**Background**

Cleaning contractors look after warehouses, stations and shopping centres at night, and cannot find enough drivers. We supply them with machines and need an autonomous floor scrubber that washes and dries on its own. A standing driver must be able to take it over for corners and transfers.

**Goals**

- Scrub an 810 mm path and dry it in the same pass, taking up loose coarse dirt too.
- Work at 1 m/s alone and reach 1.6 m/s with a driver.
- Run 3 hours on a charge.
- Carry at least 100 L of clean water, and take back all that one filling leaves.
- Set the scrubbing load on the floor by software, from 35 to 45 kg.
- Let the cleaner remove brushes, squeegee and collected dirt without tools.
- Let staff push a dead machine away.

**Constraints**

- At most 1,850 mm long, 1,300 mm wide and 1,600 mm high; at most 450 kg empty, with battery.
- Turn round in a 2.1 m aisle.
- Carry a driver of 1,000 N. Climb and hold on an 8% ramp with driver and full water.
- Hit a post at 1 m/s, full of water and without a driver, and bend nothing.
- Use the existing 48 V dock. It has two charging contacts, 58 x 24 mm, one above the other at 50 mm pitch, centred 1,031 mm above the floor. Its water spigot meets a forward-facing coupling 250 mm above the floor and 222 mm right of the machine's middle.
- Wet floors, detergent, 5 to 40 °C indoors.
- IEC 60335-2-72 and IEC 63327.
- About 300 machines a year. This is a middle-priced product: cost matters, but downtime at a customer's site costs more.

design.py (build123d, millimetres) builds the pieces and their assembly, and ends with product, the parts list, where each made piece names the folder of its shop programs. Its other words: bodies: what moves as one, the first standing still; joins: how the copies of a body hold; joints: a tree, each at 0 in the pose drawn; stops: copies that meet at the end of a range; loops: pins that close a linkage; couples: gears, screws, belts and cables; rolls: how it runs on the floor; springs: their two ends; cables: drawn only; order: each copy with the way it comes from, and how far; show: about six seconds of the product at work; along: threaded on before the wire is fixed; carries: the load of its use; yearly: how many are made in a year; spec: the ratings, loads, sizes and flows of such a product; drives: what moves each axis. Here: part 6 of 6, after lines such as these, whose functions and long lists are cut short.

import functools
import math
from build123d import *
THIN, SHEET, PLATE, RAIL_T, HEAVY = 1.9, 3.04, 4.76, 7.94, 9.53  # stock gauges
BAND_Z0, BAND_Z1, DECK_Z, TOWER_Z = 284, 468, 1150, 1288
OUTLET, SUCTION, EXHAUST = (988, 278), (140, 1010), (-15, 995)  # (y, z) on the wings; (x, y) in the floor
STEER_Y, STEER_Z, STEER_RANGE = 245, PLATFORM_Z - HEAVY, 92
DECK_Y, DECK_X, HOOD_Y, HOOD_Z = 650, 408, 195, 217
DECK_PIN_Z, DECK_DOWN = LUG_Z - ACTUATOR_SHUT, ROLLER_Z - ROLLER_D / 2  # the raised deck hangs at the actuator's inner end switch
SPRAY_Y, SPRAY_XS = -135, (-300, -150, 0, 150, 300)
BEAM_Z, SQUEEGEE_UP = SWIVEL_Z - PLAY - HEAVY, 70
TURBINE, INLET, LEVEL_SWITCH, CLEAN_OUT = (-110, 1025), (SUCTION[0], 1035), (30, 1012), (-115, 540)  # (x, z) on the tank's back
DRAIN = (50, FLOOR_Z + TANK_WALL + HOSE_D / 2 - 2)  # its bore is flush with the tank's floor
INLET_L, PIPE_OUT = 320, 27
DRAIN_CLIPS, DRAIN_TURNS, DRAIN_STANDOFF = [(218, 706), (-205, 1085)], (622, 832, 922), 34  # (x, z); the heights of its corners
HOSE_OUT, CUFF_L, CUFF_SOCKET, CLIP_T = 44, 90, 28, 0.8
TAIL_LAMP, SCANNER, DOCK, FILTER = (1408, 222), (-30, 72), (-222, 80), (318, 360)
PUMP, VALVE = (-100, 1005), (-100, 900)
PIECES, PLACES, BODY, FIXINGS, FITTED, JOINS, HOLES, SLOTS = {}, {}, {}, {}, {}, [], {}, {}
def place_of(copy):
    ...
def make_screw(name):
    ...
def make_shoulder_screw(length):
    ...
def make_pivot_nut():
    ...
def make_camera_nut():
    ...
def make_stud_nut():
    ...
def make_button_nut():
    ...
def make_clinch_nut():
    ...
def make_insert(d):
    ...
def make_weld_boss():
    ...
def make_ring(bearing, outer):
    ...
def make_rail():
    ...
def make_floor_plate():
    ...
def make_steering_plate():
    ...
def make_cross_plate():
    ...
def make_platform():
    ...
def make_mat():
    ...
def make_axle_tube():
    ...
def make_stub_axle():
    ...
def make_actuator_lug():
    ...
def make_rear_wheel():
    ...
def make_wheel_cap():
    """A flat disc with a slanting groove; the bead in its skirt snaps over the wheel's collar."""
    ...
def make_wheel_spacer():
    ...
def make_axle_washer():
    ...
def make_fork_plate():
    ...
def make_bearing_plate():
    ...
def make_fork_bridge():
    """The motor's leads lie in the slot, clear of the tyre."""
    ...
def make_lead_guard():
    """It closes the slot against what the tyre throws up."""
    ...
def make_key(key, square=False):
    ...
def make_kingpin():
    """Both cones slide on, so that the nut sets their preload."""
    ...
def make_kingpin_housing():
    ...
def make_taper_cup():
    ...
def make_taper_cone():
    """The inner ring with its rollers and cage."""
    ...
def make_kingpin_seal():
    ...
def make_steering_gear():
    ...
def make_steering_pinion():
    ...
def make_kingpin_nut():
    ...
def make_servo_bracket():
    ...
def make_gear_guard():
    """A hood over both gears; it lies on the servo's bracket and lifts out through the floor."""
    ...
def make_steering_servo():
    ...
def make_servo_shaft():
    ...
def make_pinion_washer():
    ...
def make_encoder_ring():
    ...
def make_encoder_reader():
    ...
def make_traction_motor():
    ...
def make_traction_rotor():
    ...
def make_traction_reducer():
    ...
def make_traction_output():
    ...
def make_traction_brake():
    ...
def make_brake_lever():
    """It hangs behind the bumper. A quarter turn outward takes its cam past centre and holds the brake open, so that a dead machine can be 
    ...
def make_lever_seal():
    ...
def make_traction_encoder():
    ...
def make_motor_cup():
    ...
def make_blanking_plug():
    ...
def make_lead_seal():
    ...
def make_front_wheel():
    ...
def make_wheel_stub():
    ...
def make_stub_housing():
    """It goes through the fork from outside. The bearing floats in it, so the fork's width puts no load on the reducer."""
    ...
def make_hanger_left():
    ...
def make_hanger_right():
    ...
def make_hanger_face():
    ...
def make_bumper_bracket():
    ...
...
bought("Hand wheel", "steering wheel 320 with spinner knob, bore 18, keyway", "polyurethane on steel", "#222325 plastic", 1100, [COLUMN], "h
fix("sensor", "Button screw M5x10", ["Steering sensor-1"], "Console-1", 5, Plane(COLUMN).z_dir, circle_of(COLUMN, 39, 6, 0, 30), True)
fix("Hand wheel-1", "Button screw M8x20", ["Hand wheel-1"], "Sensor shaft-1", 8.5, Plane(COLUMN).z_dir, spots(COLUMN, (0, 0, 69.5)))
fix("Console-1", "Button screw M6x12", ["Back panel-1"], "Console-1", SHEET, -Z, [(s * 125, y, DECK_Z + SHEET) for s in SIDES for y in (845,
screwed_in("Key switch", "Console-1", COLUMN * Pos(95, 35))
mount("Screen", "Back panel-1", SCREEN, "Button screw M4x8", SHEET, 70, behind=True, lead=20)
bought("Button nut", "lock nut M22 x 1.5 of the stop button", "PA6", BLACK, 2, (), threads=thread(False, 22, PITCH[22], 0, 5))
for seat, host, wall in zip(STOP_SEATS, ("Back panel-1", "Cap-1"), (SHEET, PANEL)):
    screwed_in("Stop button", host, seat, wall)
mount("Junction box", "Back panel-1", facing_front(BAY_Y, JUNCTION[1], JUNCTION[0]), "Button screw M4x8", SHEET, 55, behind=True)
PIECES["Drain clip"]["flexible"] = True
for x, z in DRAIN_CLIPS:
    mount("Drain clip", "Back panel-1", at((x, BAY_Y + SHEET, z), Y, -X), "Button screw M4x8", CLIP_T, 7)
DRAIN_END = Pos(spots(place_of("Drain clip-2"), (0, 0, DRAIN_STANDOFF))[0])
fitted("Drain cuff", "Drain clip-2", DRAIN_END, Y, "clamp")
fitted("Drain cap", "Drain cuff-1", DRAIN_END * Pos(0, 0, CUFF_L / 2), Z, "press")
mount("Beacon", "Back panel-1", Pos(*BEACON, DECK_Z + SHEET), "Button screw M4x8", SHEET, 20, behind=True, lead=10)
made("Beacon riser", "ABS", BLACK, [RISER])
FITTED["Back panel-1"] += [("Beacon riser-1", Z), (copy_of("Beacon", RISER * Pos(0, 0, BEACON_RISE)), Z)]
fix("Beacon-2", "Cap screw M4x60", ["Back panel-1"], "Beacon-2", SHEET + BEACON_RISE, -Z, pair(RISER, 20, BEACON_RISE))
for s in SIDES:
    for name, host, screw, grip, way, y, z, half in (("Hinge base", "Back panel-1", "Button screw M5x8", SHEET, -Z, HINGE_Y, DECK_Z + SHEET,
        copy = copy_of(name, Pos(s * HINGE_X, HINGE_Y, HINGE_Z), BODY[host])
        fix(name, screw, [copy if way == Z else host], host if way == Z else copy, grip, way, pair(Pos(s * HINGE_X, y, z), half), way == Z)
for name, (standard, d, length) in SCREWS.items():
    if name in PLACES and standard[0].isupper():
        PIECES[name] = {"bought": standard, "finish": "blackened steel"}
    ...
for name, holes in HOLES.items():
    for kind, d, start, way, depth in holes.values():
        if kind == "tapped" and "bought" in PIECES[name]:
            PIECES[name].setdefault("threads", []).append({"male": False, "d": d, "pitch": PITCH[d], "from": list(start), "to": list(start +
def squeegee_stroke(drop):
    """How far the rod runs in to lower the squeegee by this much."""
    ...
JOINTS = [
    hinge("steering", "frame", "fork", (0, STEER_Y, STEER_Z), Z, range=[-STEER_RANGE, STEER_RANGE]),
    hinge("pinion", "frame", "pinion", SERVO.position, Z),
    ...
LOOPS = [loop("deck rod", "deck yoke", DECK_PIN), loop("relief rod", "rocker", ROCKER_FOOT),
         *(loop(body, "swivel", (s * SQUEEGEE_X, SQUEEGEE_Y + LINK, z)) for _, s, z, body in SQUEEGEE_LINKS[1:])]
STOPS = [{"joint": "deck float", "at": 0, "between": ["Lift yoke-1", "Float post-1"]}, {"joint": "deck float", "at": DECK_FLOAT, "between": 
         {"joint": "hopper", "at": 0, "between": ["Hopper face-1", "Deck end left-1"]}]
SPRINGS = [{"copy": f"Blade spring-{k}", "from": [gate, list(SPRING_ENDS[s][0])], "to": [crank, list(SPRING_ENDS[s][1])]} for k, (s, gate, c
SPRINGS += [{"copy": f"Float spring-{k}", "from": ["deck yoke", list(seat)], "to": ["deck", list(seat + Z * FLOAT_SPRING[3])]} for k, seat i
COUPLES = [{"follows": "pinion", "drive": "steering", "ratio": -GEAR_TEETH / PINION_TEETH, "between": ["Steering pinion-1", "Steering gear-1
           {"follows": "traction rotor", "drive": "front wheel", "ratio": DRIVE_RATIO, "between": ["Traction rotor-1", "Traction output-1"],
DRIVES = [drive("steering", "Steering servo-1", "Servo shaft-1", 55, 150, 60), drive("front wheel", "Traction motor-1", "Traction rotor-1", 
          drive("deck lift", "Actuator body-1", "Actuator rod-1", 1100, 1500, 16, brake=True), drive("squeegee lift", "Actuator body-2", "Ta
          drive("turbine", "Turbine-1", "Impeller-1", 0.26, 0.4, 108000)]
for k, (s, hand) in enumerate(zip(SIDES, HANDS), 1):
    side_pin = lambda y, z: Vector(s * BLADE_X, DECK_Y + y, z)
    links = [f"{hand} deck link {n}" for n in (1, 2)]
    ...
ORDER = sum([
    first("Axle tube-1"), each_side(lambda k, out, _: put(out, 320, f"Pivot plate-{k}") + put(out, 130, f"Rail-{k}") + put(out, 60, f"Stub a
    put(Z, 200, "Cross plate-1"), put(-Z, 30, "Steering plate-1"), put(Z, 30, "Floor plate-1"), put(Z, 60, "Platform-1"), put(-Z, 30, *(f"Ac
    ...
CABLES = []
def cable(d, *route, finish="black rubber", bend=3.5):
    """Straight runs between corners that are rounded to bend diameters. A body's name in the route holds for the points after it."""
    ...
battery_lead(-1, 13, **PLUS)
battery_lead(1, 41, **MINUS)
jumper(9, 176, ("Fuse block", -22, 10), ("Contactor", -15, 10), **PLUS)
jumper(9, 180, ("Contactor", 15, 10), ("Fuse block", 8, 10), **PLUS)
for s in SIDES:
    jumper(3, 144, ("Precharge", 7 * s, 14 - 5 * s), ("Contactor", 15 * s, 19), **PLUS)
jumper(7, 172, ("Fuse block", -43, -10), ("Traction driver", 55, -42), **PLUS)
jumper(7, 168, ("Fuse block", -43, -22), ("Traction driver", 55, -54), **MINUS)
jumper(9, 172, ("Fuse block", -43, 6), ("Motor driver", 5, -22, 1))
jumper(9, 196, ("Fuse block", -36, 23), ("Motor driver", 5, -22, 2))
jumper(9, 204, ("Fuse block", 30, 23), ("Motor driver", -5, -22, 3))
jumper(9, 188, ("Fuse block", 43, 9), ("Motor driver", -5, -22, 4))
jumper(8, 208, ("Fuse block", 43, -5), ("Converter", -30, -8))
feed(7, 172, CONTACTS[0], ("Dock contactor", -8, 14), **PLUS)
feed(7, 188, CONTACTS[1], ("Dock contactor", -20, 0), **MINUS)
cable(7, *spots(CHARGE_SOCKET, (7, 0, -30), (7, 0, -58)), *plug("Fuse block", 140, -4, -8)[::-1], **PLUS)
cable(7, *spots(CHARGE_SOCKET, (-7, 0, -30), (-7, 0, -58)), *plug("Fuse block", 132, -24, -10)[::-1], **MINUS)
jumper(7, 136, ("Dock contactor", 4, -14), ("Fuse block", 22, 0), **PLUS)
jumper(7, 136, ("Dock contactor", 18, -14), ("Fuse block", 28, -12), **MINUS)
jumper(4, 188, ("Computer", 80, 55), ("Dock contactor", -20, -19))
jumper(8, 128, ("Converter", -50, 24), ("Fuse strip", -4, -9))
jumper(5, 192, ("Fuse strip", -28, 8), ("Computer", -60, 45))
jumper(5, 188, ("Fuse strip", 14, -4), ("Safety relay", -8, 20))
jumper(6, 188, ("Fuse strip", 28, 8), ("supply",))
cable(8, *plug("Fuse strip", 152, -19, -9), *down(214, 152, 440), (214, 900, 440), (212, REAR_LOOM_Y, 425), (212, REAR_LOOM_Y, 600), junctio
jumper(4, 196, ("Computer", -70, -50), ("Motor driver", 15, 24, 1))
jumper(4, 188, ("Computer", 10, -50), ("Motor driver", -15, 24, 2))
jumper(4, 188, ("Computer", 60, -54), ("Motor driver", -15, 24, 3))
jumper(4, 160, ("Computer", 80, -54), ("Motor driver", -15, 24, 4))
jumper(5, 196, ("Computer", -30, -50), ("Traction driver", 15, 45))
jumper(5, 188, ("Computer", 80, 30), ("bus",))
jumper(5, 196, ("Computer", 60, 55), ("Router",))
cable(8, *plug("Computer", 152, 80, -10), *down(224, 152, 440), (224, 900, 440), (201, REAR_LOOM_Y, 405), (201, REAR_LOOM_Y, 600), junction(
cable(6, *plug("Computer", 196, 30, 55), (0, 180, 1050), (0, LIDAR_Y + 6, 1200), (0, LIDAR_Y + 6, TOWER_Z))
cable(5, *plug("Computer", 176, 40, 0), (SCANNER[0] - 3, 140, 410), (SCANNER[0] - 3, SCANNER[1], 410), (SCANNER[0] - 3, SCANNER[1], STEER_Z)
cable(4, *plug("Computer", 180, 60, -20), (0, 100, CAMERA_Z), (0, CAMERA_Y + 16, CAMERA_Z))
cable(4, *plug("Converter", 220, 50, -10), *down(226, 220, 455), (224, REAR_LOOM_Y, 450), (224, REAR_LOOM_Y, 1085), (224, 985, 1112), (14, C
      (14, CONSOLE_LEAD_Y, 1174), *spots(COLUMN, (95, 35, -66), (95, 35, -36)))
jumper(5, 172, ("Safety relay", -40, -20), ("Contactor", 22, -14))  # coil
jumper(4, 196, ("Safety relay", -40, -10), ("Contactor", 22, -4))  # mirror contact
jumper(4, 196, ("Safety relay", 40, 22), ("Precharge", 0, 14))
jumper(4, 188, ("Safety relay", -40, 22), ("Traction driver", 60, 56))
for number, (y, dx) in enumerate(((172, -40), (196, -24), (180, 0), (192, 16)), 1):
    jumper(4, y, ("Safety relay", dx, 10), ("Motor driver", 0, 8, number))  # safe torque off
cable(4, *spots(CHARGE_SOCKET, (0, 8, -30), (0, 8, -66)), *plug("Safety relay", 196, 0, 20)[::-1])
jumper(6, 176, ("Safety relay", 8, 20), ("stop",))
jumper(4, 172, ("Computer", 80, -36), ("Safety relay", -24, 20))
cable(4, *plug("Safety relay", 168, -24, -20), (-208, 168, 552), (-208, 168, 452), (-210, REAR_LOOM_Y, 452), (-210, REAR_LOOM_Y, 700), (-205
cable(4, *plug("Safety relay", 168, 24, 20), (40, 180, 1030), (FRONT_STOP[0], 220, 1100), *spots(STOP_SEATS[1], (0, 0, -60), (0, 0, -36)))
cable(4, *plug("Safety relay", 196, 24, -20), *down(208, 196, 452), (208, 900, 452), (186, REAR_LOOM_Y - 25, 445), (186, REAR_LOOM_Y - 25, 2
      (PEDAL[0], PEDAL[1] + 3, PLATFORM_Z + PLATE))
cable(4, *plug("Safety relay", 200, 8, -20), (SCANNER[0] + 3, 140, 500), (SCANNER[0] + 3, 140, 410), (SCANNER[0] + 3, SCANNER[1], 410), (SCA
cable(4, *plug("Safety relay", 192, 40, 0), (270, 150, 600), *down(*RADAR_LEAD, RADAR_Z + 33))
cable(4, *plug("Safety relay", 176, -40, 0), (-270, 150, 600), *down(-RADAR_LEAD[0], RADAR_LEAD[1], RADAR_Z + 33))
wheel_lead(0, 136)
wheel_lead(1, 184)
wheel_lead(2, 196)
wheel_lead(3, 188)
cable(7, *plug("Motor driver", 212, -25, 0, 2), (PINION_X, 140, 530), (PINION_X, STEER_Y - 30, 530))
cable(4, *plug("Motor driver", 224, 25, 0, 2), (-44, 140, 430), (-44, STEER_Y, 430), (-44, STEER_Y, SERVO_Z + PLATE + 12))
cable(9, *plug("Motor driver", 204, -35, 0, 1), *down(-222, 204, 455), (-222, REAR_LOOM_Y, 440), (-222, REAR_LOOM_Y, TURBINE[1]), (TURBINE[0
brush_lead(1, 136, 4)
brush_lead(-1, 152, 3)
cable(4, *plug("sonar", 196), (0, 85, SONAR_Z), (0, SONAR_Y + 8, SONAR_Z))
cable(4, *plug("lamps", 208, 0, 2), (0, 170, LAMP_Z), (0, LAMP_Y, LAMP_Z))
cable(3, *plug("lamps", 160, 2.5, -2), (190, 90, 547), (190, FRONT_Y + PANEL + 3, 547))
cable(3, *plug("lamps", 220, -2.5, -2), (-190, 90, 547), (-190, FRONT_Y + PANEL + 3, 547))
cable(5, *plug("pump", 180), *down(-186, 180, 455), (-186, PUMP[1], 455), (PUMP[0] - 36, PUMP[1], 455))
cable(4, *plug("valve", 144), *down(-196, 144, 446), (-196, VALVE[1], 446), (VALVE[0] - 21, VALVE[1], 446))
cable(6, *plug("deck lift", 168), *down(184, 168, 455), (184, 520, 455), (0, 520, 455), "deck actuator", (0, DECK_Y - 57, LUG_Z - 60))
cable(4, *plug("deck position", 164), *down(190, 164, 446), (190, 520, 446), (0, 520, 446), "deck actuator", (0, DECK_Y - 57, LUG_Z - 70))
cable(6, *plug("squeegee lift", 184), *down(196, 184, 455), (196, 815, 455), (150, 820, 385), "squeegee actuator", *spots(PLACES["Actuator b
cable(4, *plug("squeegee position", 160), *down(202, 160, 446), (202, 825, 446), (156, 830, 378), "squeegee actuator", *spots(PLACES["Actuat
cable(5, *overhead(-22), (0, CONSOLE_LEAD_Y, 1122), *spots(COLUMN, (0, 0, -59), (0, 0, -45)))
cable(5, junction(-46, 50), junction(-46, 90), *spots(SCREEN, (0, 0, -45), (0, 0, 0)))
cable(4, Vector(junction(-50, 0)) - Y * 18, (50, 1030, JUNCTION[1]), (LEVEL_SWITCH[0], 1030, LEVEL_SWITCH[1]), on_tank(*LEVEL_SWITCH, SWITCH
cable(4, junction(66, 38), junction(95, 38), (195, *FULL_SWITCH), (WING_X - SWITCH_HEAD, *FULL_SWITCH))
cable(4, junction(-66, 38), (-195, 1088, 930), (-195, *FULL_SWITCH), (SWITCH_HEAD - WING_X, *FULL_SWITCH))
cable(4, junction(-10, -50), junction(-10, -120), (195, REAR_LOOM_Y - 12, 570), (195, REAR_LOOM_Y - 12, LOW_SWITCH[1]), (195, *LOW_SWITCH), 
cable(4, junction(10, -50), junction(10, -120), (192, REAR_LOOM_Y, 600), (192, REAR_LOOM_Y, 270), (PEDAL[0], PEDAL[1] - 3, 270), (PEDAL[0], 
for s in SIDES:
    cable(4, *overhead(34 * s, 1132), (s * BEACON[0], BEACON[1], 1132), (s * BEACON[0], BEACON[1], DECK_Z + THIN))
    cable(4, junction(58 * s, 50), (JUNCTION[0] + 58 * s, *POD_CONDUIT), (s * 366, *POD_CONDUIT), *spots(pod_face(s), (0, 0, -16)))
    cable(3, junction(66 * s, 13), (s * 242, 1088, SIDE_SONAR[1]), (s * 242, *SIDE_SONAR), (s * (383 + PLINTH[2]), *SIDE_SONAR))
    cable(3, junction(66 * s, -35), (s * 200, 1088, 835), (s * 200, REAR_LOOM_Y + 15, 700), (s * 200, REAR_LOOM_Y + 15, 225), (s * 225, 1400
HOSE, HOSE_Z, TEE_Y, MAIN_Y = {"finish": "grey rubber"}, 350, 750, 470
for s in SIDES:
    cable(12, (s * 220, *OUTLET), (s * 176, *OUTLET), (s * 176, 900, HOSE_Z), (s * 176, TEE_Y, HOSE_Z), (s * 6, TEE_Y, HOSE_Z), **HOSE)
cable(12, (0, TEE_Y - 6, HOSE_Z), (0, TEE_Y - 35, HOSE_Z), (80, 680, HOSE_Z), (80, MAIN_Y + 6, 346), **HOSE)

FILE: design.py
cable(12, (*DOCK, STEER_Z), (*DOCK, HOSE_Z), (-170, MAIN_Y, HOSE_Z), (FILTER[0], MAIN_Y, 343), (FILTER[0], FILTER[1] + 50, 343), **HOSE)
cable(12, (FILTER[0], FILTER[1] - 50, 343), (FILTER[0], 262, 343), (278, 262, 425), (278, 350, 425), (100, 350, 425), (100, 730, 440), (VALVE[0], 730, 450), (VALVE[0], VALVE[1] - 22, 450), **HOSE)
cable(12, (VALVE[0], VALVE[1] + 22, 450), (PUMP[0], PUMP[1] - 30, 450), **HOSE)
cable(12, (*PUMP, BAND_Z1 - 66), (*PUMP, 356), (-60, 760, 366), "deck", (-60, DECK_Y + SPRAY_Y, 366), (-60, DECK_Y + SPRAY_Y, HOOD_Z + SHEET + 34), **HOSE)
cable(HOSE_OUT, "squeegee", *spots(PLACES["Hose elbow"][0], (50, 0, 23), (160, 0, 23)), "frame", (SUCTION[0], 1180, 215), (*SUCTION, 215), (*SUCTION, INLET[1] - 50), **HOSE)
STOWED = [DRAIN, *((DRAIN_CLIPS[k][0], z) for k, z in zip((0, 0, 1), DRAIN_TURNS))]
cable(HOSE_OUT, on_tank(*DRAIN, PIPE_OUT + 5).position, *((x, DRAIN_END.position.Y, z) for x, z in STOWED), *spots(DRAIN_END, (0, 0, CUFF_SOCKET - CUFF_L / 2)), bend=3.1, **HOSE)
cable(HOSE_OUT, *spots(place_of(EXHAUST_CUFFS[0]), (0, 0, 5), (0, 0, 70)), *spots(place_of(EXHAUST_CUFFS[1]), (0, 0, 190), (0, 0, 5)), **HOSE)

if __name__ == "__main__":
    assembly = Compound(children=[
        *[place * piece for piece in [make_pivot_nut()] for place in PLACES["Pivot nut"]],  # Pivot nut
        *[place * piece for piece in [make_camera_nut()] for place in PLACES["Camera nut"]],  # Camera nut
        *[place * piece for piece in [make_stud_nut()] for place in PLACES["Stud nut"]],  # Stud nut
        *[place * piece for piece in [make_button_nut()] for place in PLACES["Button nut"]],  # Button nut
        *[place * piece for piece in [make_clinch_nut()] for place in PLACES["Clinch nut"]],  # Clinch nut
        *[place * piece for piece in [make_insert(5)] for place in PLACES["Insert M5"]],  # Insert M5
        *[place * piece for piece in [make_insert(6)] for place in PLACES["Insert M6"]],  # Insert M6
        *[place * piece for piece in [make_weld_boss()] for place in PLACES["Weld boss"]],  # Weld boss
        *[place * piece for piece in [make_rail()] for place in PLACES["Rail"]],  # Rail
        *[place * piece for piece in [make_floor_plate()] for place in PLACES["Floor plate"]],  # Floor plate
        *[place * piece for piece in [make_steering_plate()] for place in PLACES["Steering plate"]],  # Steering plate
        *[place * piece for piece in [make_cross_plate()] for place in PLACES["Cross plate"]],  # Cross plate
        *[place * piece for piece in [make_platform()] for place in PLACES["Platform"]],  # Platform
        *[place * piece for piece in [make_mat()] for place in PLACES["Mat"]],  # Mat
        *[place * piece for piece in [make_axle_tube()] for place in PLACES["Axle tube"]],  # Axle tube
        *[place * piece for piece in [make_stub_axle()] for place in PLACES["Stub axle"]],  # Stub axle
        *[place * piece for piece in [make_rear_wheel()] for place in PLACES["Rear wheel"]],  # Rear wheel
        *[place * piece for piece in [make_wheel_cap()] for place in PLACES["Wheel cap"]],  # Wheel cap
        *[place * piece for piece in [make_wheel_spacer()] for place in PLACES["Wheel spacer"]],  # Wheel spacer
        *[place * piece for piece in [make_axle_washer()] for place in PLACES["Axle washer"]],  # Axle washer
        *[place * piece for piece in [make_ring(6205, True)] for place in PLACES["Bearing 6205 outer"]],  # Bearing 6205 outer
        *[place * piece for piece in [make_ring(6205, False)] for place in PLACES["Bearing 6205 inner"]],  # Bearing 6205 inner
        *[place * piece for piece in [make_fork_plate()] for place in PLACES["Fork plate"]],  # Fork plate
        *[place * piece for piece in [make_bearing_plate()] for place in PLACES["Bearing plate"]],  # Bearing plate
        *[place * piece for piece in [make_fork_bridge()] for place in PLACES["Fork bridge"]],  # Fork bridge
        *[place * piece for piece in [make_lead_guard()] for place in PLACES["Lead guard"]],  # Lead guard
        *[place * piece for piece in [make_kingpin()] for place in PLACES["Kingpin"]],  # Kingpin
        *[place * piece for piece in [make_kingpin_housing()] for place in PLACES["Kingpin housing"]],  # Kingpin housing
        *[place * piece for piece in [make_taper_cup()] for place in PLACES["Taper cup"]],  # Taper cup
        *[place * piece for piece in [make_taper_cone()] for place in PLACES["Taper cone"]],  # Taper cone
        *[place * piece for piece in [make_kingpin_seal()] for place in PLACES["Kingpin seal"]],  # Kingpin seal
        *[place * piece for piece in [make_steering_gear()] for place in PLACES["Steering gear"]],  # Steering gear
        *[place * piece for piece in [make_key("Gear key", True)] for place in PLACES["Gear key"]],  # Gear key
        *[place * piece for piece in [make_kingpin_nut()] for place in PLACES["Kingpin nut"]],  # Kingpin nut
        *[place * piece for piece in [make_servo_bracket()] for place in PLACES["Servo bracket"]],  # Servo bracket
        *[place * piece for piece in [make_gear_guard()] for place in PLACES["Gear guard"]],  # Gear guard
        *[place * piece for piece in [make_steering_servo()] for place in PLACES["Steering servo"]],  # Steering servo
        *[place * piece for piece in [make_servo_shaft()] for place in PLACES["Servo shaft"]],  # Servo shaft
        *[place * piece for piece in [make_steering_pinion()] for place in PLACES["Steering pinion"]],  # Steering pinion

        *[place * piece for piece in [make_pinion_washer()] for place in PLACES["Pinion washer"]],  # Pinion washer
        *[place * piece for piece in [make_encoder_ring()] for place in PLACES["Encoder ring"]],  # Encoder ring
        *[place * piece for piece in [make_encoder_reader()] for place in PLACES["Encoder reader"]],  # Encoder reader
        *[place * piece for piece in [make_traction_motor()] for place in PLACES["Traction motor"]],  # Traction motor
        *[place * piece for piece in [make_traction_rotor()] for place in PLACES["Traction rotor"]],  # Traction rotor
        *[place * piece for piece in [make_traction_reducer()] for place in PLACES["Traction reducer"]],  # Traction reducer
        *[place * piece for piece in [make_traction_output()] for place in PLACES["Traction output"]],  # Traction output
        *[place * piece for piece in [make_traction_brake()] for place in PLACES["Traction brake"]],  # Traction brake
        *[place * piece for piece in [make_brake_lever()] for place in PLACES["Brake lever"]],  # Brake lever
        *[place * piece for piece in [make_lever_seal()] for place in PLACES["Lever seal"]],  # Lever seal
        *[place * piece for piece in [make_traction_encoder()] for place in PLACES["Traction encoder"]],  # Traction encoder
        *[place * piece for piece in [make_motor_cup()] for place in PLACES["Motor cup"]],  # Motor cup
        *[place * piece for piece in [make_front_wheel()] for place in PLACES["Front wheel"]],  # Front wheel
        *[place * piece for piece in [make_wheel_stub()] for place in PLACES["Wheel stub"]],  # Wheel stub
        *[place * piece for piece in [make_stub_housing()] for place in PLACES["Stub housing"]],  # Stub housing
        *[place * piece for piece in [make_blanking_plug()] for place in PLACES["Blanking plug"]],  # Blanking plug
        *[place * piece for piece in [make_lead_seal()] for place in PLACES["Lead seal"]],  # Lead seal
        *[place * piece for piece in [make_ring(6004, True)] for place in PLACES["Bearing 6004 outer"]],  # Bearing 6004 outer
        *[place * piece for piece in [make_ring(6004, False)] for place in PLACES["Bearing 6004 inner"]],  # Bearing 6004 inner
        *[place * piece for piece in [make_apron()] for place in PLACES["Apron"]],  # Apron
        *[place * piece for piece in [make_bumper_plate()] for place in PLACES["Bumper plate"]],  # Bumper plate
        *[place * piece for piece in [make_bumper_tube()] for place in PLACES["Bumper tube"]],  # Bumper tube
        *[place * piece for piece in [make_tube_plug()] for place in PLACES["Tube plug"]],  # Tube plug
        *[place * piece for piece in [make_skirt()] for place in PLACES["Skirt"]],  # Skirt
        *[place * piece for piece in [make_hanger_left()] for place in PLACES["Hanger left"]],  # Hanger left
        *[place * piece for piece in [make_hanger_right()] for place in PLACES["Hanger right"]],  # Hanger right
        *[place * piece for piece in [make_hanger_face()] for place in PLACES["Hanger face"]],  # Hanger face
        *[place * piece for piece in [make_bumper_bracket()] for place in PLACES["Bumper bracket"]],  # Bumper bracket
        *[place * piece for piece in [make_actuator_lug()] for place in PLACES["Actuator lug"]],  # Actuator lug
        *[place * piece for piece in [make_link()] for place in PLACES["Link"]],  # Link
        *[place * piece for piece in [make_bush()] for place in PLACES["Bush"]],  # Bush
        *[place * piece for piece in [make_actuator_body()] for place in PLACES["Actuator body"]],  # Actuator body
        *[place * piece for piece in [make_actuator_rod()] for place in PLACES["Actuator rod"]],  # Actuator rod
        *[place * piece for piece in [make_tapped_rod()] for place in PLACES["Tapped rod"]],  # Tapped rod
        *[place * piece for piece in [make_gas_spring_tube()] for place in PLACES["Gas spring tube"]],  # Gas spring tube
        *[place * piece for piece in [make_gas_spring_rod()] for place in PLACES["Gas spring rod"]],  # Gas spring rod
        *[place * piece for piece in [make_hood()] for place in PLACES["Hood"]],  # Hood
        *[place * piece for piece in [make_link_lug()] for place in PLACES["Link lug"]],  # Link lug
        *[place * piece for piece in [make_lift_yoke()] for place in PLACES["Lift yoke"]],  # Lift yoke
        *[place * piece for piece in [make_yoke_bush()] for place in PLACES["Yoke bush"]],  # Yoke bush
        *[place * piece for piece in [make_float_post()] for place in PLACES["Float post"]],  # Float post
        *[place * piece for piece in [make_float_spring()] for place in PLACES["Float spring"]],  # Float spring
        *[place * piece for piece in [make_hood_doubler()] for place in PLACES["Hood doubler"]],  # Hood doubler
        *[place * piece for piece in [make_spray_bar()] for place in PLACES["Spray bar"]],  # Spray bar
        *[place * piece for piece in [make_hopper()] for place in PLACES["Hopper"]],  # Hopper
        *[place * piece for piece in [make_hopper_face()] for place in PLACES["Hopper face"]],  # Hopper face
        *[place * piece for piece in [make_hopper_rod()] for place in PLACES["Hopper rod"]],  # Hopper rod
        *[place * piece for piece in [make_brush_motor()] for place in PLACES["Brush motor"]],  # Brush motor
        *[place * piece for piece in [make_brush_rotor()] for place in PLACES["Brush rotor"]],  # Brush rotor
        *[place * piece for piece in [make_motor_pulley()] for place in PLACES["Motor pulley"]],  # Motor pulley
        *[place * piece for piece in [make_roller_pulley()] for place in PLACES["Roller pulley"]],  # Roller pulley
        *[place * piece for piece in [make_belt()] for place in PLACES["Belt"]],  # Belt
        *[place * piece for piece in [make_belt_cover()] for place in PLACES["Belt cover"]],  # Belt cover
        *[place * piece for piece in [make_roller_housing()] for place in PLACES["Roller housing"]],  # Roller housing
        *[place * piece for piece in [make_drive_spindle()] for place in PLACES["Drive spindle"]],  # Drive spindle
        *[place * piece for piece in [make_idler_spindle()] for place in PLACES["Idler spindle"]],  # Idler spindle
        *[place * piece for piece in [make_spindle_spacer()] for place in PLACES["Spindle spacer"]],  # Spindle spacer
        *[place * piece for piece in [make_drive_pin()] for place in PLACES["Drive pin"]],  # Drive pin
        *[place * piece for piece in [make_key("Pulley key")] for place in PLACES["Pulley key"]],  # Pulley key
        *[place * piece for piece in [make_spindle_washer()] for place in PLACES["Spindle washer"]],  # Spindle washer
        *[place * piece for piece in [make_roller()] for place in PLACES["Roller"]],  # Roller
        *[place * piece for piece in [make_idler_plate()] for place in PLACES["Idler plate"]],  # Idler plate
        *[place * piece for piece in [make_plate_dowel()] for place in PLACES["Plate dowel"]],  # Plate dowel
        *[place * piece for piece in [make_blade_post()] for place in PLACES["Blade post"]],  # Blade post
        *[place * piece for piece in [make_gate_lug()] for place in PLACES["Gate lug"]],  # Gate lug
        *[place * piece for piece in [make_arm_spacer()] for place in PLACES["Arm spacer"]],  # Arm spacer
        *[place * piece for piece in [make_crank()] for place in PLACES["Crank"]],  # Crank
        *[place * piece for piece in [make_blade_carrier()] for place in PLACES["Blade carrier"]],  # Blade carrier
        *[place * piece for piece in [make_side_blade()] for place in PLACES["Side blade"]],  # Side blade
        *[place * piece for piece in [make_clamp_strip()] for place in PLACES["Clamp strip"]],  # Clamp strip
        *[place * piece for piece in [make_spring_pin()] for place in PLACES["Spring pin"]],  # Spring pin
        *[place * piece for piece in [make_blade_spring()] for place in PLACES["Blade spring"]],  # Blade spring
        *[place * piece for piece in [make_deck_end_left()] for place in PLACES["Deck end left"]],  # Deck end left
        *[place * piece for piece in [make_side_arm_left()] for place in PLACES["Side arm left"]],  # Side arm left
        *[place * piece for piece in [make_deck_end_right()] for place in PLACES["Deck end right"]],  # Deck end right
        *[place * piece for piece in [make_side_arm_right()] for place in PLACES["Side arm right"]],  # Side arm right
        *[place * piece for piece in [make_pivot_plate()] for place in PLACES["Pivot plate"]],  # Pivot plate
        *[place * piece for piece in [make_rocker()] for place in PLACES["Rocker"]],  # Rocker
        *[place * piece for piece in [make_swivel_bracket()] for place in PLACES["Swivel bracket"]],  # Swivel bracket
        *[place * piece for piece in [make_swing_plate()] for place in PLACES["Swing plate"]],  # Swing plate
        *[place * piece for piece in [make_suction_stub()] for place in PLACES["Suction stub"]],  # Suction stub
        *[place * piece for piece in [make_squeegee_beam()] for place in PLACES["Squeegee beam"]],  # Squeegee beam
        *[place * piece for piece in [make_front_blade()] for place in PLACES["Front blade"]],  # Front blade
        *[place * piece for piece in [make_front_band()] for place in PLACES["Front band"]],  # Front band
        *[place * piece for piece in [make_rear_blade()] for place in PLACES["Rear blade"]],  # Rear blade
        *[place * piece for piece in [make_rear_band()] for place in PLACES["Rear band"]],  # Rear band
        *[place * piece for piece in [make_end_roller()] for place in PLACES["End roller"]],  # End roller
        *[place * piece for piece in [make_castor_fork()] for place in PLACES["Castor fork"]],  # Castor fork
        *[place * piece for piece in [make_castor_wheel()] for place in PLACES["Castor wheel"]],  # Castor wheel
        *[place * piece for piece in [make_castor_arm()] for place in PLACES["Castor arm"]],  # Castor arm
        *[place * piece for piece in [make_hose_elbow()] for place in PLACES["Hose elbow"]],  # Hose elbow
        *[place * piece for piece in [make_nose()] for place in PLACES["Nose"]],  # Nose
        *[place * piece for piece in [make_cheek_left()] for place in PLACES["Cheek left"]],  # Cheek left
        *[place * piece for piece in [make_cheek_right()] for place in PLACES["Cheek right"]],  # Cheek right
        *[place * piece for piece in [make_door()] for place in PLACES["Door"]],  # Door
        *[place * piece for piece in [make_cap()] for place in PLACES["Cap"]],  # Cap
        *[place * piece for piece in [make_lamp_bay()] for place in PLACES["Lamp bay"]],  # Lamp bay
        *[place * piece for piece in [make_camera_bay()] for place in PLACES["Camera bay"]],  # Camera bay
        *[place * piece for piece in [make_hatch()] for place in PLACES["Hatch"]],  # Hatch
        *[place * piece for piece in [make_hatch_hinge()] for place in PLACES["Hatch hinge"]],  # Hatch hinge
        *[place * piece for piece in [make_hatch_arm()] for place in PLACES["Hatch arm"]],  # Hatch arm
        *[place * piece for piece in [make_contact_boss()] for place in PLACES["Contact boss"]],  # Contact boss
        *[place * piece for piece in [make_sonar_boss()] for place in PLACES["Sonar boss"]],  # Sonar boss
        *[place * piece for piece in [make_boss()] for place in PLACES["Boss"]],  # Boss

        *[place * piece for piece in [make_long_boss()] for place in PLACES["Long boss"]],  # Long boss
        *[place * piece for piece in [make_blind_boss()] for place in PLACES["Blind boss"]],  # Blind boss
        *[place * piece for piece in [make_band()] for place in PLACES["Band"]],  # Band
        *[place * piece for piece in [make_lid()] for place in PLACES["Lid"]],  # Lid
        *[place * piece for piece in [make_recovery_tank()] for place in PLACES["Recovery tank"]],  # Recovery tank
        *[place * piece for piece in [make_console()] for place in PLACES["Console"]],  # Console
        *[place * piece for piece in [make_sonar_conduit()] for place in PLACES["Sonar conduit"]],  # Sonar conduit
        *[place * piece for piece in [make_sonar_plinth()] for place in PLACES["Sonar plinth"]],  # Sonar plinth
        *[place * piece for piece in [make_pod_conduit()] for place in PLACES["Pod conduit"]],  # Pod conduit
        *[place * piece for piece in [make_inlet_pipe()] for place in PLACES["Inlet pipe"]],  # Inlet pipe
        *[place * piece for piece in [make_drain_pipe()] for place in PLACES["Drain pipe"]],  # Drain pipe
        *[place * piece for piece in [make_mast()] for place in PLACES["Mast"]],  # Mast
        *[place * piece for piece in [make_tray()] for place in PLACES["Tray"]],  # Tray
        *[place * piece for piece in [make_drip_roof()] for place in PLACES["Drip roof"]],  # Drip roof
        *[place * piece for piece in [make_back_panel()] for place in PLACES["Back panel"]],  # Back panel
        *[place * piece for piece in [make_corner_bracket()] for place in PLACES["Corner bracket"]],  # Corner bracket
        *[place * piece for piece in [make_mast_stay()] for place in PLACES["Mast stay"]],  # Mast stay
        *[place * piece for piece in [make_radar_bracket()] for place in PLACES["Radar bracket"]],  # Radar bracket
        *[place * piece for piece in [make_led_tape()] for place in PLACES["LED tape"]],  # LED tape
        *[place * piece for piece in [make_depth_camera()] for place in PLACES["Depth camera"]],  # Depth camera
        *[place * piece for piece in [make_sonar()] for place in PLACES["Sonar"]],  # Sonar
        *[place * piece for piece in [make_spot_lamp()] for place in PLACES["Spot lamp"]],  # Spot lamp
        *[place * piece for piece in [make_contact_block()] for place in PLACES["Contact block"]],  # Contact block
        *[place * piece for piece in [make_contact_plate()] for place in PLACES["Contact plate"]],  # Contact plate
        *[place * piece for piece in [make_tail_lamp()] for place in PLACES["Tail lamp"]],  # Tail lamp
        *[place * piece for piece in [make_radar()] for place in PLACES["Radar"]],  # Radar
        *[place * piece for piece in [make_grab_handle()] for place in PLACES["Grab handle"]],  # Grab handle
        *[place * piece for piece in [make_hose_tail()] for place in PLACES["Hose tail"]],  # Hose tail
        *[place * piece for piece in [make_filler_cap()] for place in PLACES["Filler cap"]],  # Filler cap
        *[place * piece for piece in [make_level_switch()] for place in PLACES["Level switch"]],  # Level switch
        *[place * piece for piece in [make_suction_pipe()] for place in PLACES["Suction pipe"]],  # Suction pipe
        *[place * piece for piece in [make_float_cage()] for place in PLACES["Float cage"]],  # Float cage
        *[place * piece for piece in [make_float_ball()] for place in PLACES["Float ball"]],  # Float ball
        *[place * piece for piece in [make_silencer()] for place in PLACES["Silencer"]],  # Silencer
        *[place * piece for piece in [make_clean_out_pipe()] for place in PLACES["Clean-out pipe"]],  # Clean-out pipe
        *[place * piece for piece in [make_clean_out_port()] for place in PLACES["Clean-out port"]],  # Clean-out port
        *[place * piece for piece in [make_drain_plug()] for place in PLACES["Drain plug"]],  # Drain plug
        *[place * piece for piece in [make_charge_socket()] for place in PLACES["Charge socket"]],  # Charge socket
        *[place * piece for piece in [make_slot_grommet()] for place in PLACES["Slot grommet"]],  # Slot grommet
        *[place * piece for piece in [make_stop_button()] for place in PLACES["Stop button"]],  # Stop button
        *[place * piece for piece in [make_key_switch()] for place in PLACES["Key switch"]],  # Key switch
        *[place * piece for piece in [make_beacon()] for place in PLACES["Beacon"]],  # Beacon
        *[place * piece for piece in [make_screen()] for place in PLACES["Screen"]],  # Screen
        *[place * piece for piece in [make_drain_clip()] for place in PLACES["Drain clip"]],  # Drain clip
        *[place * piece for piece in [make_drain_cuff()] for place in PLACES["Drain cuff"]],  # Drain cuff
        *[place * piece for piece in [make_drain_cap()] for place in PLACES["Drain cap"]],  # Drain cap
        *[place * piece for piece in [make_pedal()] for place in PLACES["Pedal"]],  # Pedal
        *[place * piece for piece in [make_scanner()] for place in PLACES["Scanner"]],  # Scanner
        *[place * piece for piece in [make_scanner_guard()] for place in PLACES["Scanner guard"]],  # Scanner guard
        *[place * piece for piece in [make_dock_coupling()] for place in PLACES["Dock coupling"]],  # Dock coupling
        *[place * piece for piece in [make_water_filter()] for place in PLACES["Water filter"]],  # Water filter
        *[place * piece for piece in [make_water_pump()] for place in PLACES["Water pump"]],  # Water pump
        *[place * piece for piece in [make_junction_box()] for place in PLACES["Junction box"]],  # Junction box
        *[place * piece for piece in [make_grommet()] for place in PLACES["Grommet"]],  # Grommet
        *[place * piece for piece in [make_large_grommet()] for place in PLACES["Large grommet"]],  # Large grommet
        *[place * piece for piece in [make_loom_saddle()] for place in PLACES["Loom saddle"]],  # Loom saddle
        *[place * piece for piece in [make_hose_cuff()] for place in PLACES["Hose cuff"]],  # Hose cuff
        *[place * piece for piece in [make_turbine_gasket()] for place in PLACES["Turbine gasket"]],  # Turbine gasket
        *[place * piece for piece in [make_water_valve()] for place in PLACES["Water valve"]],  # Water valve
        *[place * piece for piece in [make_hinge_base()] for place in PLACES["Hinge base"]],  # Hinge base
        *[place * piece for piece in [make_hinge_leaf()] for place in PLACES["Hinge leaf"]],  # Hinge leaf
        *[place * piece for piece in [make_wing_left()] for place in PLACES["Wing left"]],  # Wing left
        *[place * piece for piece in [make_side_frame_left()] for place in PLACES["Side frame left"]],  # Side frame left
        *[place * piece for piece in [make_light_lens_left()] for place in PLACES["Light lens left"]],  # Light lens left
        *[place * piece for piece in [make_pod_left()] for place in PLACES["Pod left"]],  # Pod left
        *[place * piece for piece in [make_wing_right()] for place in PLACES["Wing right"]],  # Wing right
        *[place * piece for piece in [make_side_frame_right()] for place in PLACES["Side frame right"]],  # Side frame right
        *[place * piece for piece in [make_light_lens_right()] for place in PLACES["Light lens right"]],  # Light lens right
        *[place * piece for piece in [make_pod_right()] for place in PLACES["Pod right"]],  # Pod right
        *[place * piece for piece in [make_lidar()] for place in PLACES["Lidar"]],  # Lidar
        *[place * piece for piece in [make_lidar_cap()] for place in PLACES["Lidar cap"]],  # Lidar cap
        *[place * piece for piece in [make_lid_gasket()] for place in PLACES["Lid gasket"]],  # Lid gasket
        *[place * piece for piece in [make_tank_shim()] for place in PLACES["Tank shim"]],  # Tank shim
        *[place * piece for piece in [make_basket()] for place in PLACES["Basket"]],  # Basket
        *[place * piece for piece in [make_turbine()] for place in PLACES["Turbine"]],  # Turbine
        *[place * piece for piece in [make_impeller()] for place in PLACES["Impeller"]],  # Impeller
        *[place * piece for piece in [make_battery()] for place in PLACES["Battery"]],  # Battery
        *[place * piece for piece in [make_battery_plug()] for place in PLACES["Battery plug"]],  # Battery plug
        *[place * piece for piece in [make_module("Traction driver")] for place in PLACES["Traction driver"]],  # Traction driver
        *[place * piece for piece in [make_module("Motor driver")] for place in PLACES["Motor driver"]],  # Motor driver
        *[place * piece for piece in [make_module("Contactor")] for place in PLACES["Contactor"]],  # Contactor
        *[place * piece for piece in [make_module("Precharge")] for place in PLACES["Precharge"]],  # Precharge
        *[place * piece for piece in [make_module("Dock contactor")] for place in PLACES["Dock contactor"]],  # Dock contactor
        *[place * piece for piece in [make_module("Fuse block")] for place in PLACES["Fuse block"]],  # Fuse block
        *[place * piece for piece in [make_module("Fuse strip")] for place in PLACES["Fuse strip"]],  # Fuse strip
        *[place * piece for piece in [make_module("Converter")] for place in PLACES["Converter"]],  # Converter
        *[place * piece for piece in [make_module("Safety relay")] for place in PLACES["Safety relay"]],  # Safety relay
        *[place * piece for piece in [make_module("Computer")] for place in PLACES["Computer"]],  # Computer
        *[place * piece for piece in [make_module("Router")] for place in PLACES["Router"]],  # Router
        *[place * piece for piece in [make_io_board()] for place in PLACES["IO board"]],  # IO board
        *[place * piece for piece in [make_board_spacer()] for place in PLACES["Board spacer"]],  # Board spacer
        *[place * piece for piece in [make_steering_sensor()] for place in PLACES["Steering sensor"]],  # Steering sensor
        *[place * piece for piece in [make_sensor_shaft()] for place in PLACES["Sensor shaft"]],  # Sensor shaft
        *[place * piece for piece in [make_hand_wheel()] for place in PLACES["Hand wheel"]],  # Hand wheel
        *[place * piece for piece in [make_beacon_riser()] for place in PLACES["Beacon riser"]],  # Beacon riser
        *[place * piece for piece in [make_screw("Button screw M3x10")] for place in PLACES["Button screw M3x10"]],  # Button screw M3x10
        *[place * piece for piece in [make_screw("Button screw M3x20")] for place in PLACES["Button screw M3x20"]],  # Button screw M3x20
        *[place * piece for piece in [make_screw("Button screw M4x8")] for place in PLACES["Button screw M4x8"]],  # Button screw M4x8
        *[place * piece for piece in [make_screw("Button screw M4x16")] for place in PLACES["Button screw M4x16"]],  # Button screw M4x16
        *[place * piece for piece in [make_screw("Button screw M5x8")] for place in PLACES["Button screw M5x8"]],  # Button screw M5x8
        *[place * piece for piece in [make_screw("Button screw M5x10")] for place in PLACES["Button screw M5x10"]],  # Button screw M5x10
        *[place * piece for piece in [make_screw("Button screw M5x12")] for place in PLACES["Button screw M5x12"]],  # Button screw M5x12
        *[place * piece for piece in [make_screw("Button screw M5x16")] for place in PLACES["Button screw M5x16"]],  # Button screw M5x16
        *[place * piece for piece in [make_screw("Button screw M5x20")] for place in PLACES["Button screw M5x20"]],  # Button screw M5x20
        *[place * piece for piece in [make_screw("Button screw M6x12")] for place in PLACES["Button screw M6x12"]],  # Button screw M6x12
        *[place * piece for piece in [make_screw("Button screw M6x16")] for place in PLACES["Button screw M6x16"]],  # Button screw M6x16
        *[place * piece for piece in [make_screw("Button screw M6x20")] for place in PLACES["Button screw M6x20"]],  # Button screw M6x20
        *[place * piece for piece in [make_screw("Button screw M8x12")] for place in PLACES["Button screw M8x12"]],  # Button screw M8x12
        *[place * piece for piece in [make_screw("Button screw M8x16")] for place in PLACES["Button screw M8x16"]],  # Button screw M8x16
        *[place * piece for piece in [make_screw("Button screw M8x20")] for place in PLACES["Button screw M8x20"]],  # Button screw M8x20
        *[place * piece for piece in [make_screw("Button screw M8x25")] for place in PLACES["Button screw M8x25"]],  # Button screw M8x25

        *[place * piece for piece in [make_screw("Button screw M10x20")] for place in PLACES["Button screw M10x20"]],  # Button screw M10x20
        *[place * piece for piece in [make_screw("Cap screw M3x6")] for place in PLACES["Cap screw M3x6"]],  # Cap screw M3x6
        *[place * piece for piece in [make_screw("Cap screw M4x60")] for place in PLACES["Cap screw M4x60"]],  # Cap screw M4x60
        *[place * piece for piece in [make_screw("Cap screw M6x25")] for place in PLACES["Cap screw M6x25"]],  # Cap screw M6x25
        *[place * piece for piece in [make_screw("Cap screw M8x20")] for place in PLACES["Cap screw M8x20"]],  # Cap screw M8x20
        *[place * piece for piece in [make_screw("Cap screw M8x25")] for place in PLACES["Cap screw M8x25"]],  # Cap screw M8x25
        *[place * piece for piece in [make_screw("Cap screw M10x20")] for place in PLACES["Cap screw M10x20"]],  # Cap screw M10x20
        *[place * piece for piece in [make_screw("Flange screw M6x12")] for place in PLACES["Flange screw M6x12"]],  # Flange screw M6x12
        *[place * piece for piece in [make_screw("Flange screw M6x16")] for place in PLACES["Flange screw M6x16"]],  # Flange screw M6x16
        *[place * piece for piece in [make_screw("Flange screw M6x20")] for place in PLACES["Flange screw M6x20"]],  # Flange screw M6x20
        *[place * piece for piece in [make_shoulder_screw(10)] for place in PLACES["Shoulder screw 10"]],  # Shoulder screw 10
        *[place * piece for piece in [make_shoulder_screw(16)] for place in PLACES["Shoulder screw 16"]],  # Shoulder screw 16
        *[place * piece for piece in [make_shoulder_screw(20)] for place in PLACES["Shoulder screw 20"]],  # Shoulder screw 20
        *[place * piece for piece in [make_shoulder_screw(40)] for place in PLACES["Shoulder screw 40"]],  # Shoulder screw 40
        *[place * piece for piece in [make_screw("Tapping screw")] for place in PLACES["Tapping screw"]],  # Tapping screw
        *[place * piece for piece in [make_screw("Long tapping screw")] for place in PLACES["Long tapping screw"]],  # Long tapping screw
        *[place * piece for piece in [make_screw("Star knob")] for place in PLACES["Star knob"]],  # Star knob
        *[place * piece for piece in [make_screw("Yellow knob")] for place in PLACES["Yellow knob"]],  # Yellow knob
        *[place * piece for piece in [make_screw("Gate knob")] for place in PLACES["Gate knob"]],  # Gate knob
    ])

product = {
    "name": "Autonomous stand-on floor scrubber",
    "yearly": 300,
    "pieces": PIECES,
    "bodies": {body: [copy for copy in BODY if BODY[copy] == body] for body in dict.fromkeys(BODY.values())},
    "joins": JOINS,
    "joints": JOINTS,
    "loops": LOOPS,
    "couples": COUPLES,
    "drives": DRIVES,
    "stops": STOPS,
    "springs": SPRINGS,
    "rolls": {"along": [0, -1, 0], "wheels": [["front wheel", "Front wheel-1"], ["left wheel", "Rear wheel-1"], ["right wheel", "Rear wheel-2"]], "driven_by": "front wheel"},
    "cables": CABLES,
    "order": ORDER,
    "show": [{"move": {"deck lift": DECK_DOWN, "deck float": 0, "squeegee lift": squeegee_stroke(SQUEEGEE_UP), "squeegee relief": 0, "front roller": 360, "rear roller": -360}, "seconds": 1.5},
             {"move": {"deck lift": DECK_DOWN + 20, "deck float": 20, "front wheel": 360, "front roller": 2160, "rear roller": -2160, "turbine": 3600}, "seconds": 2, "steady": True},
             {"move": {"steering": 60, "hand wheel": 180, "squeegee swing": -6, "front roller": 2880, "rear roller": -2880}, "seconds": 1},
             {"move": {"steering": -60, "hand wheel": -180, "squeegee swing": 6, "front roller": 3600, "rear roller": -3600}, "seconds": 2},
             {"move": {"steering": 0, "hand wheel": 0, "squeegee swing": 0, "deck lift": 0, "deck float": 0, "squeegee lift": 0, "squeegee relief": 0}, "seconds": 1.5}],
    "carries": [{"on": ["Mat-1"], "newtons": 1000}],
    "spec": {"grams": 400000, "volts": 48, "run_hours": 3,
             "flows": [{"of": "water", "in": list(on_tank(*INLET, PIPE_OUT - 5).position), "out": list(on_tank(*DRAIN, PIPE_OUT - 5).position)}]},
}
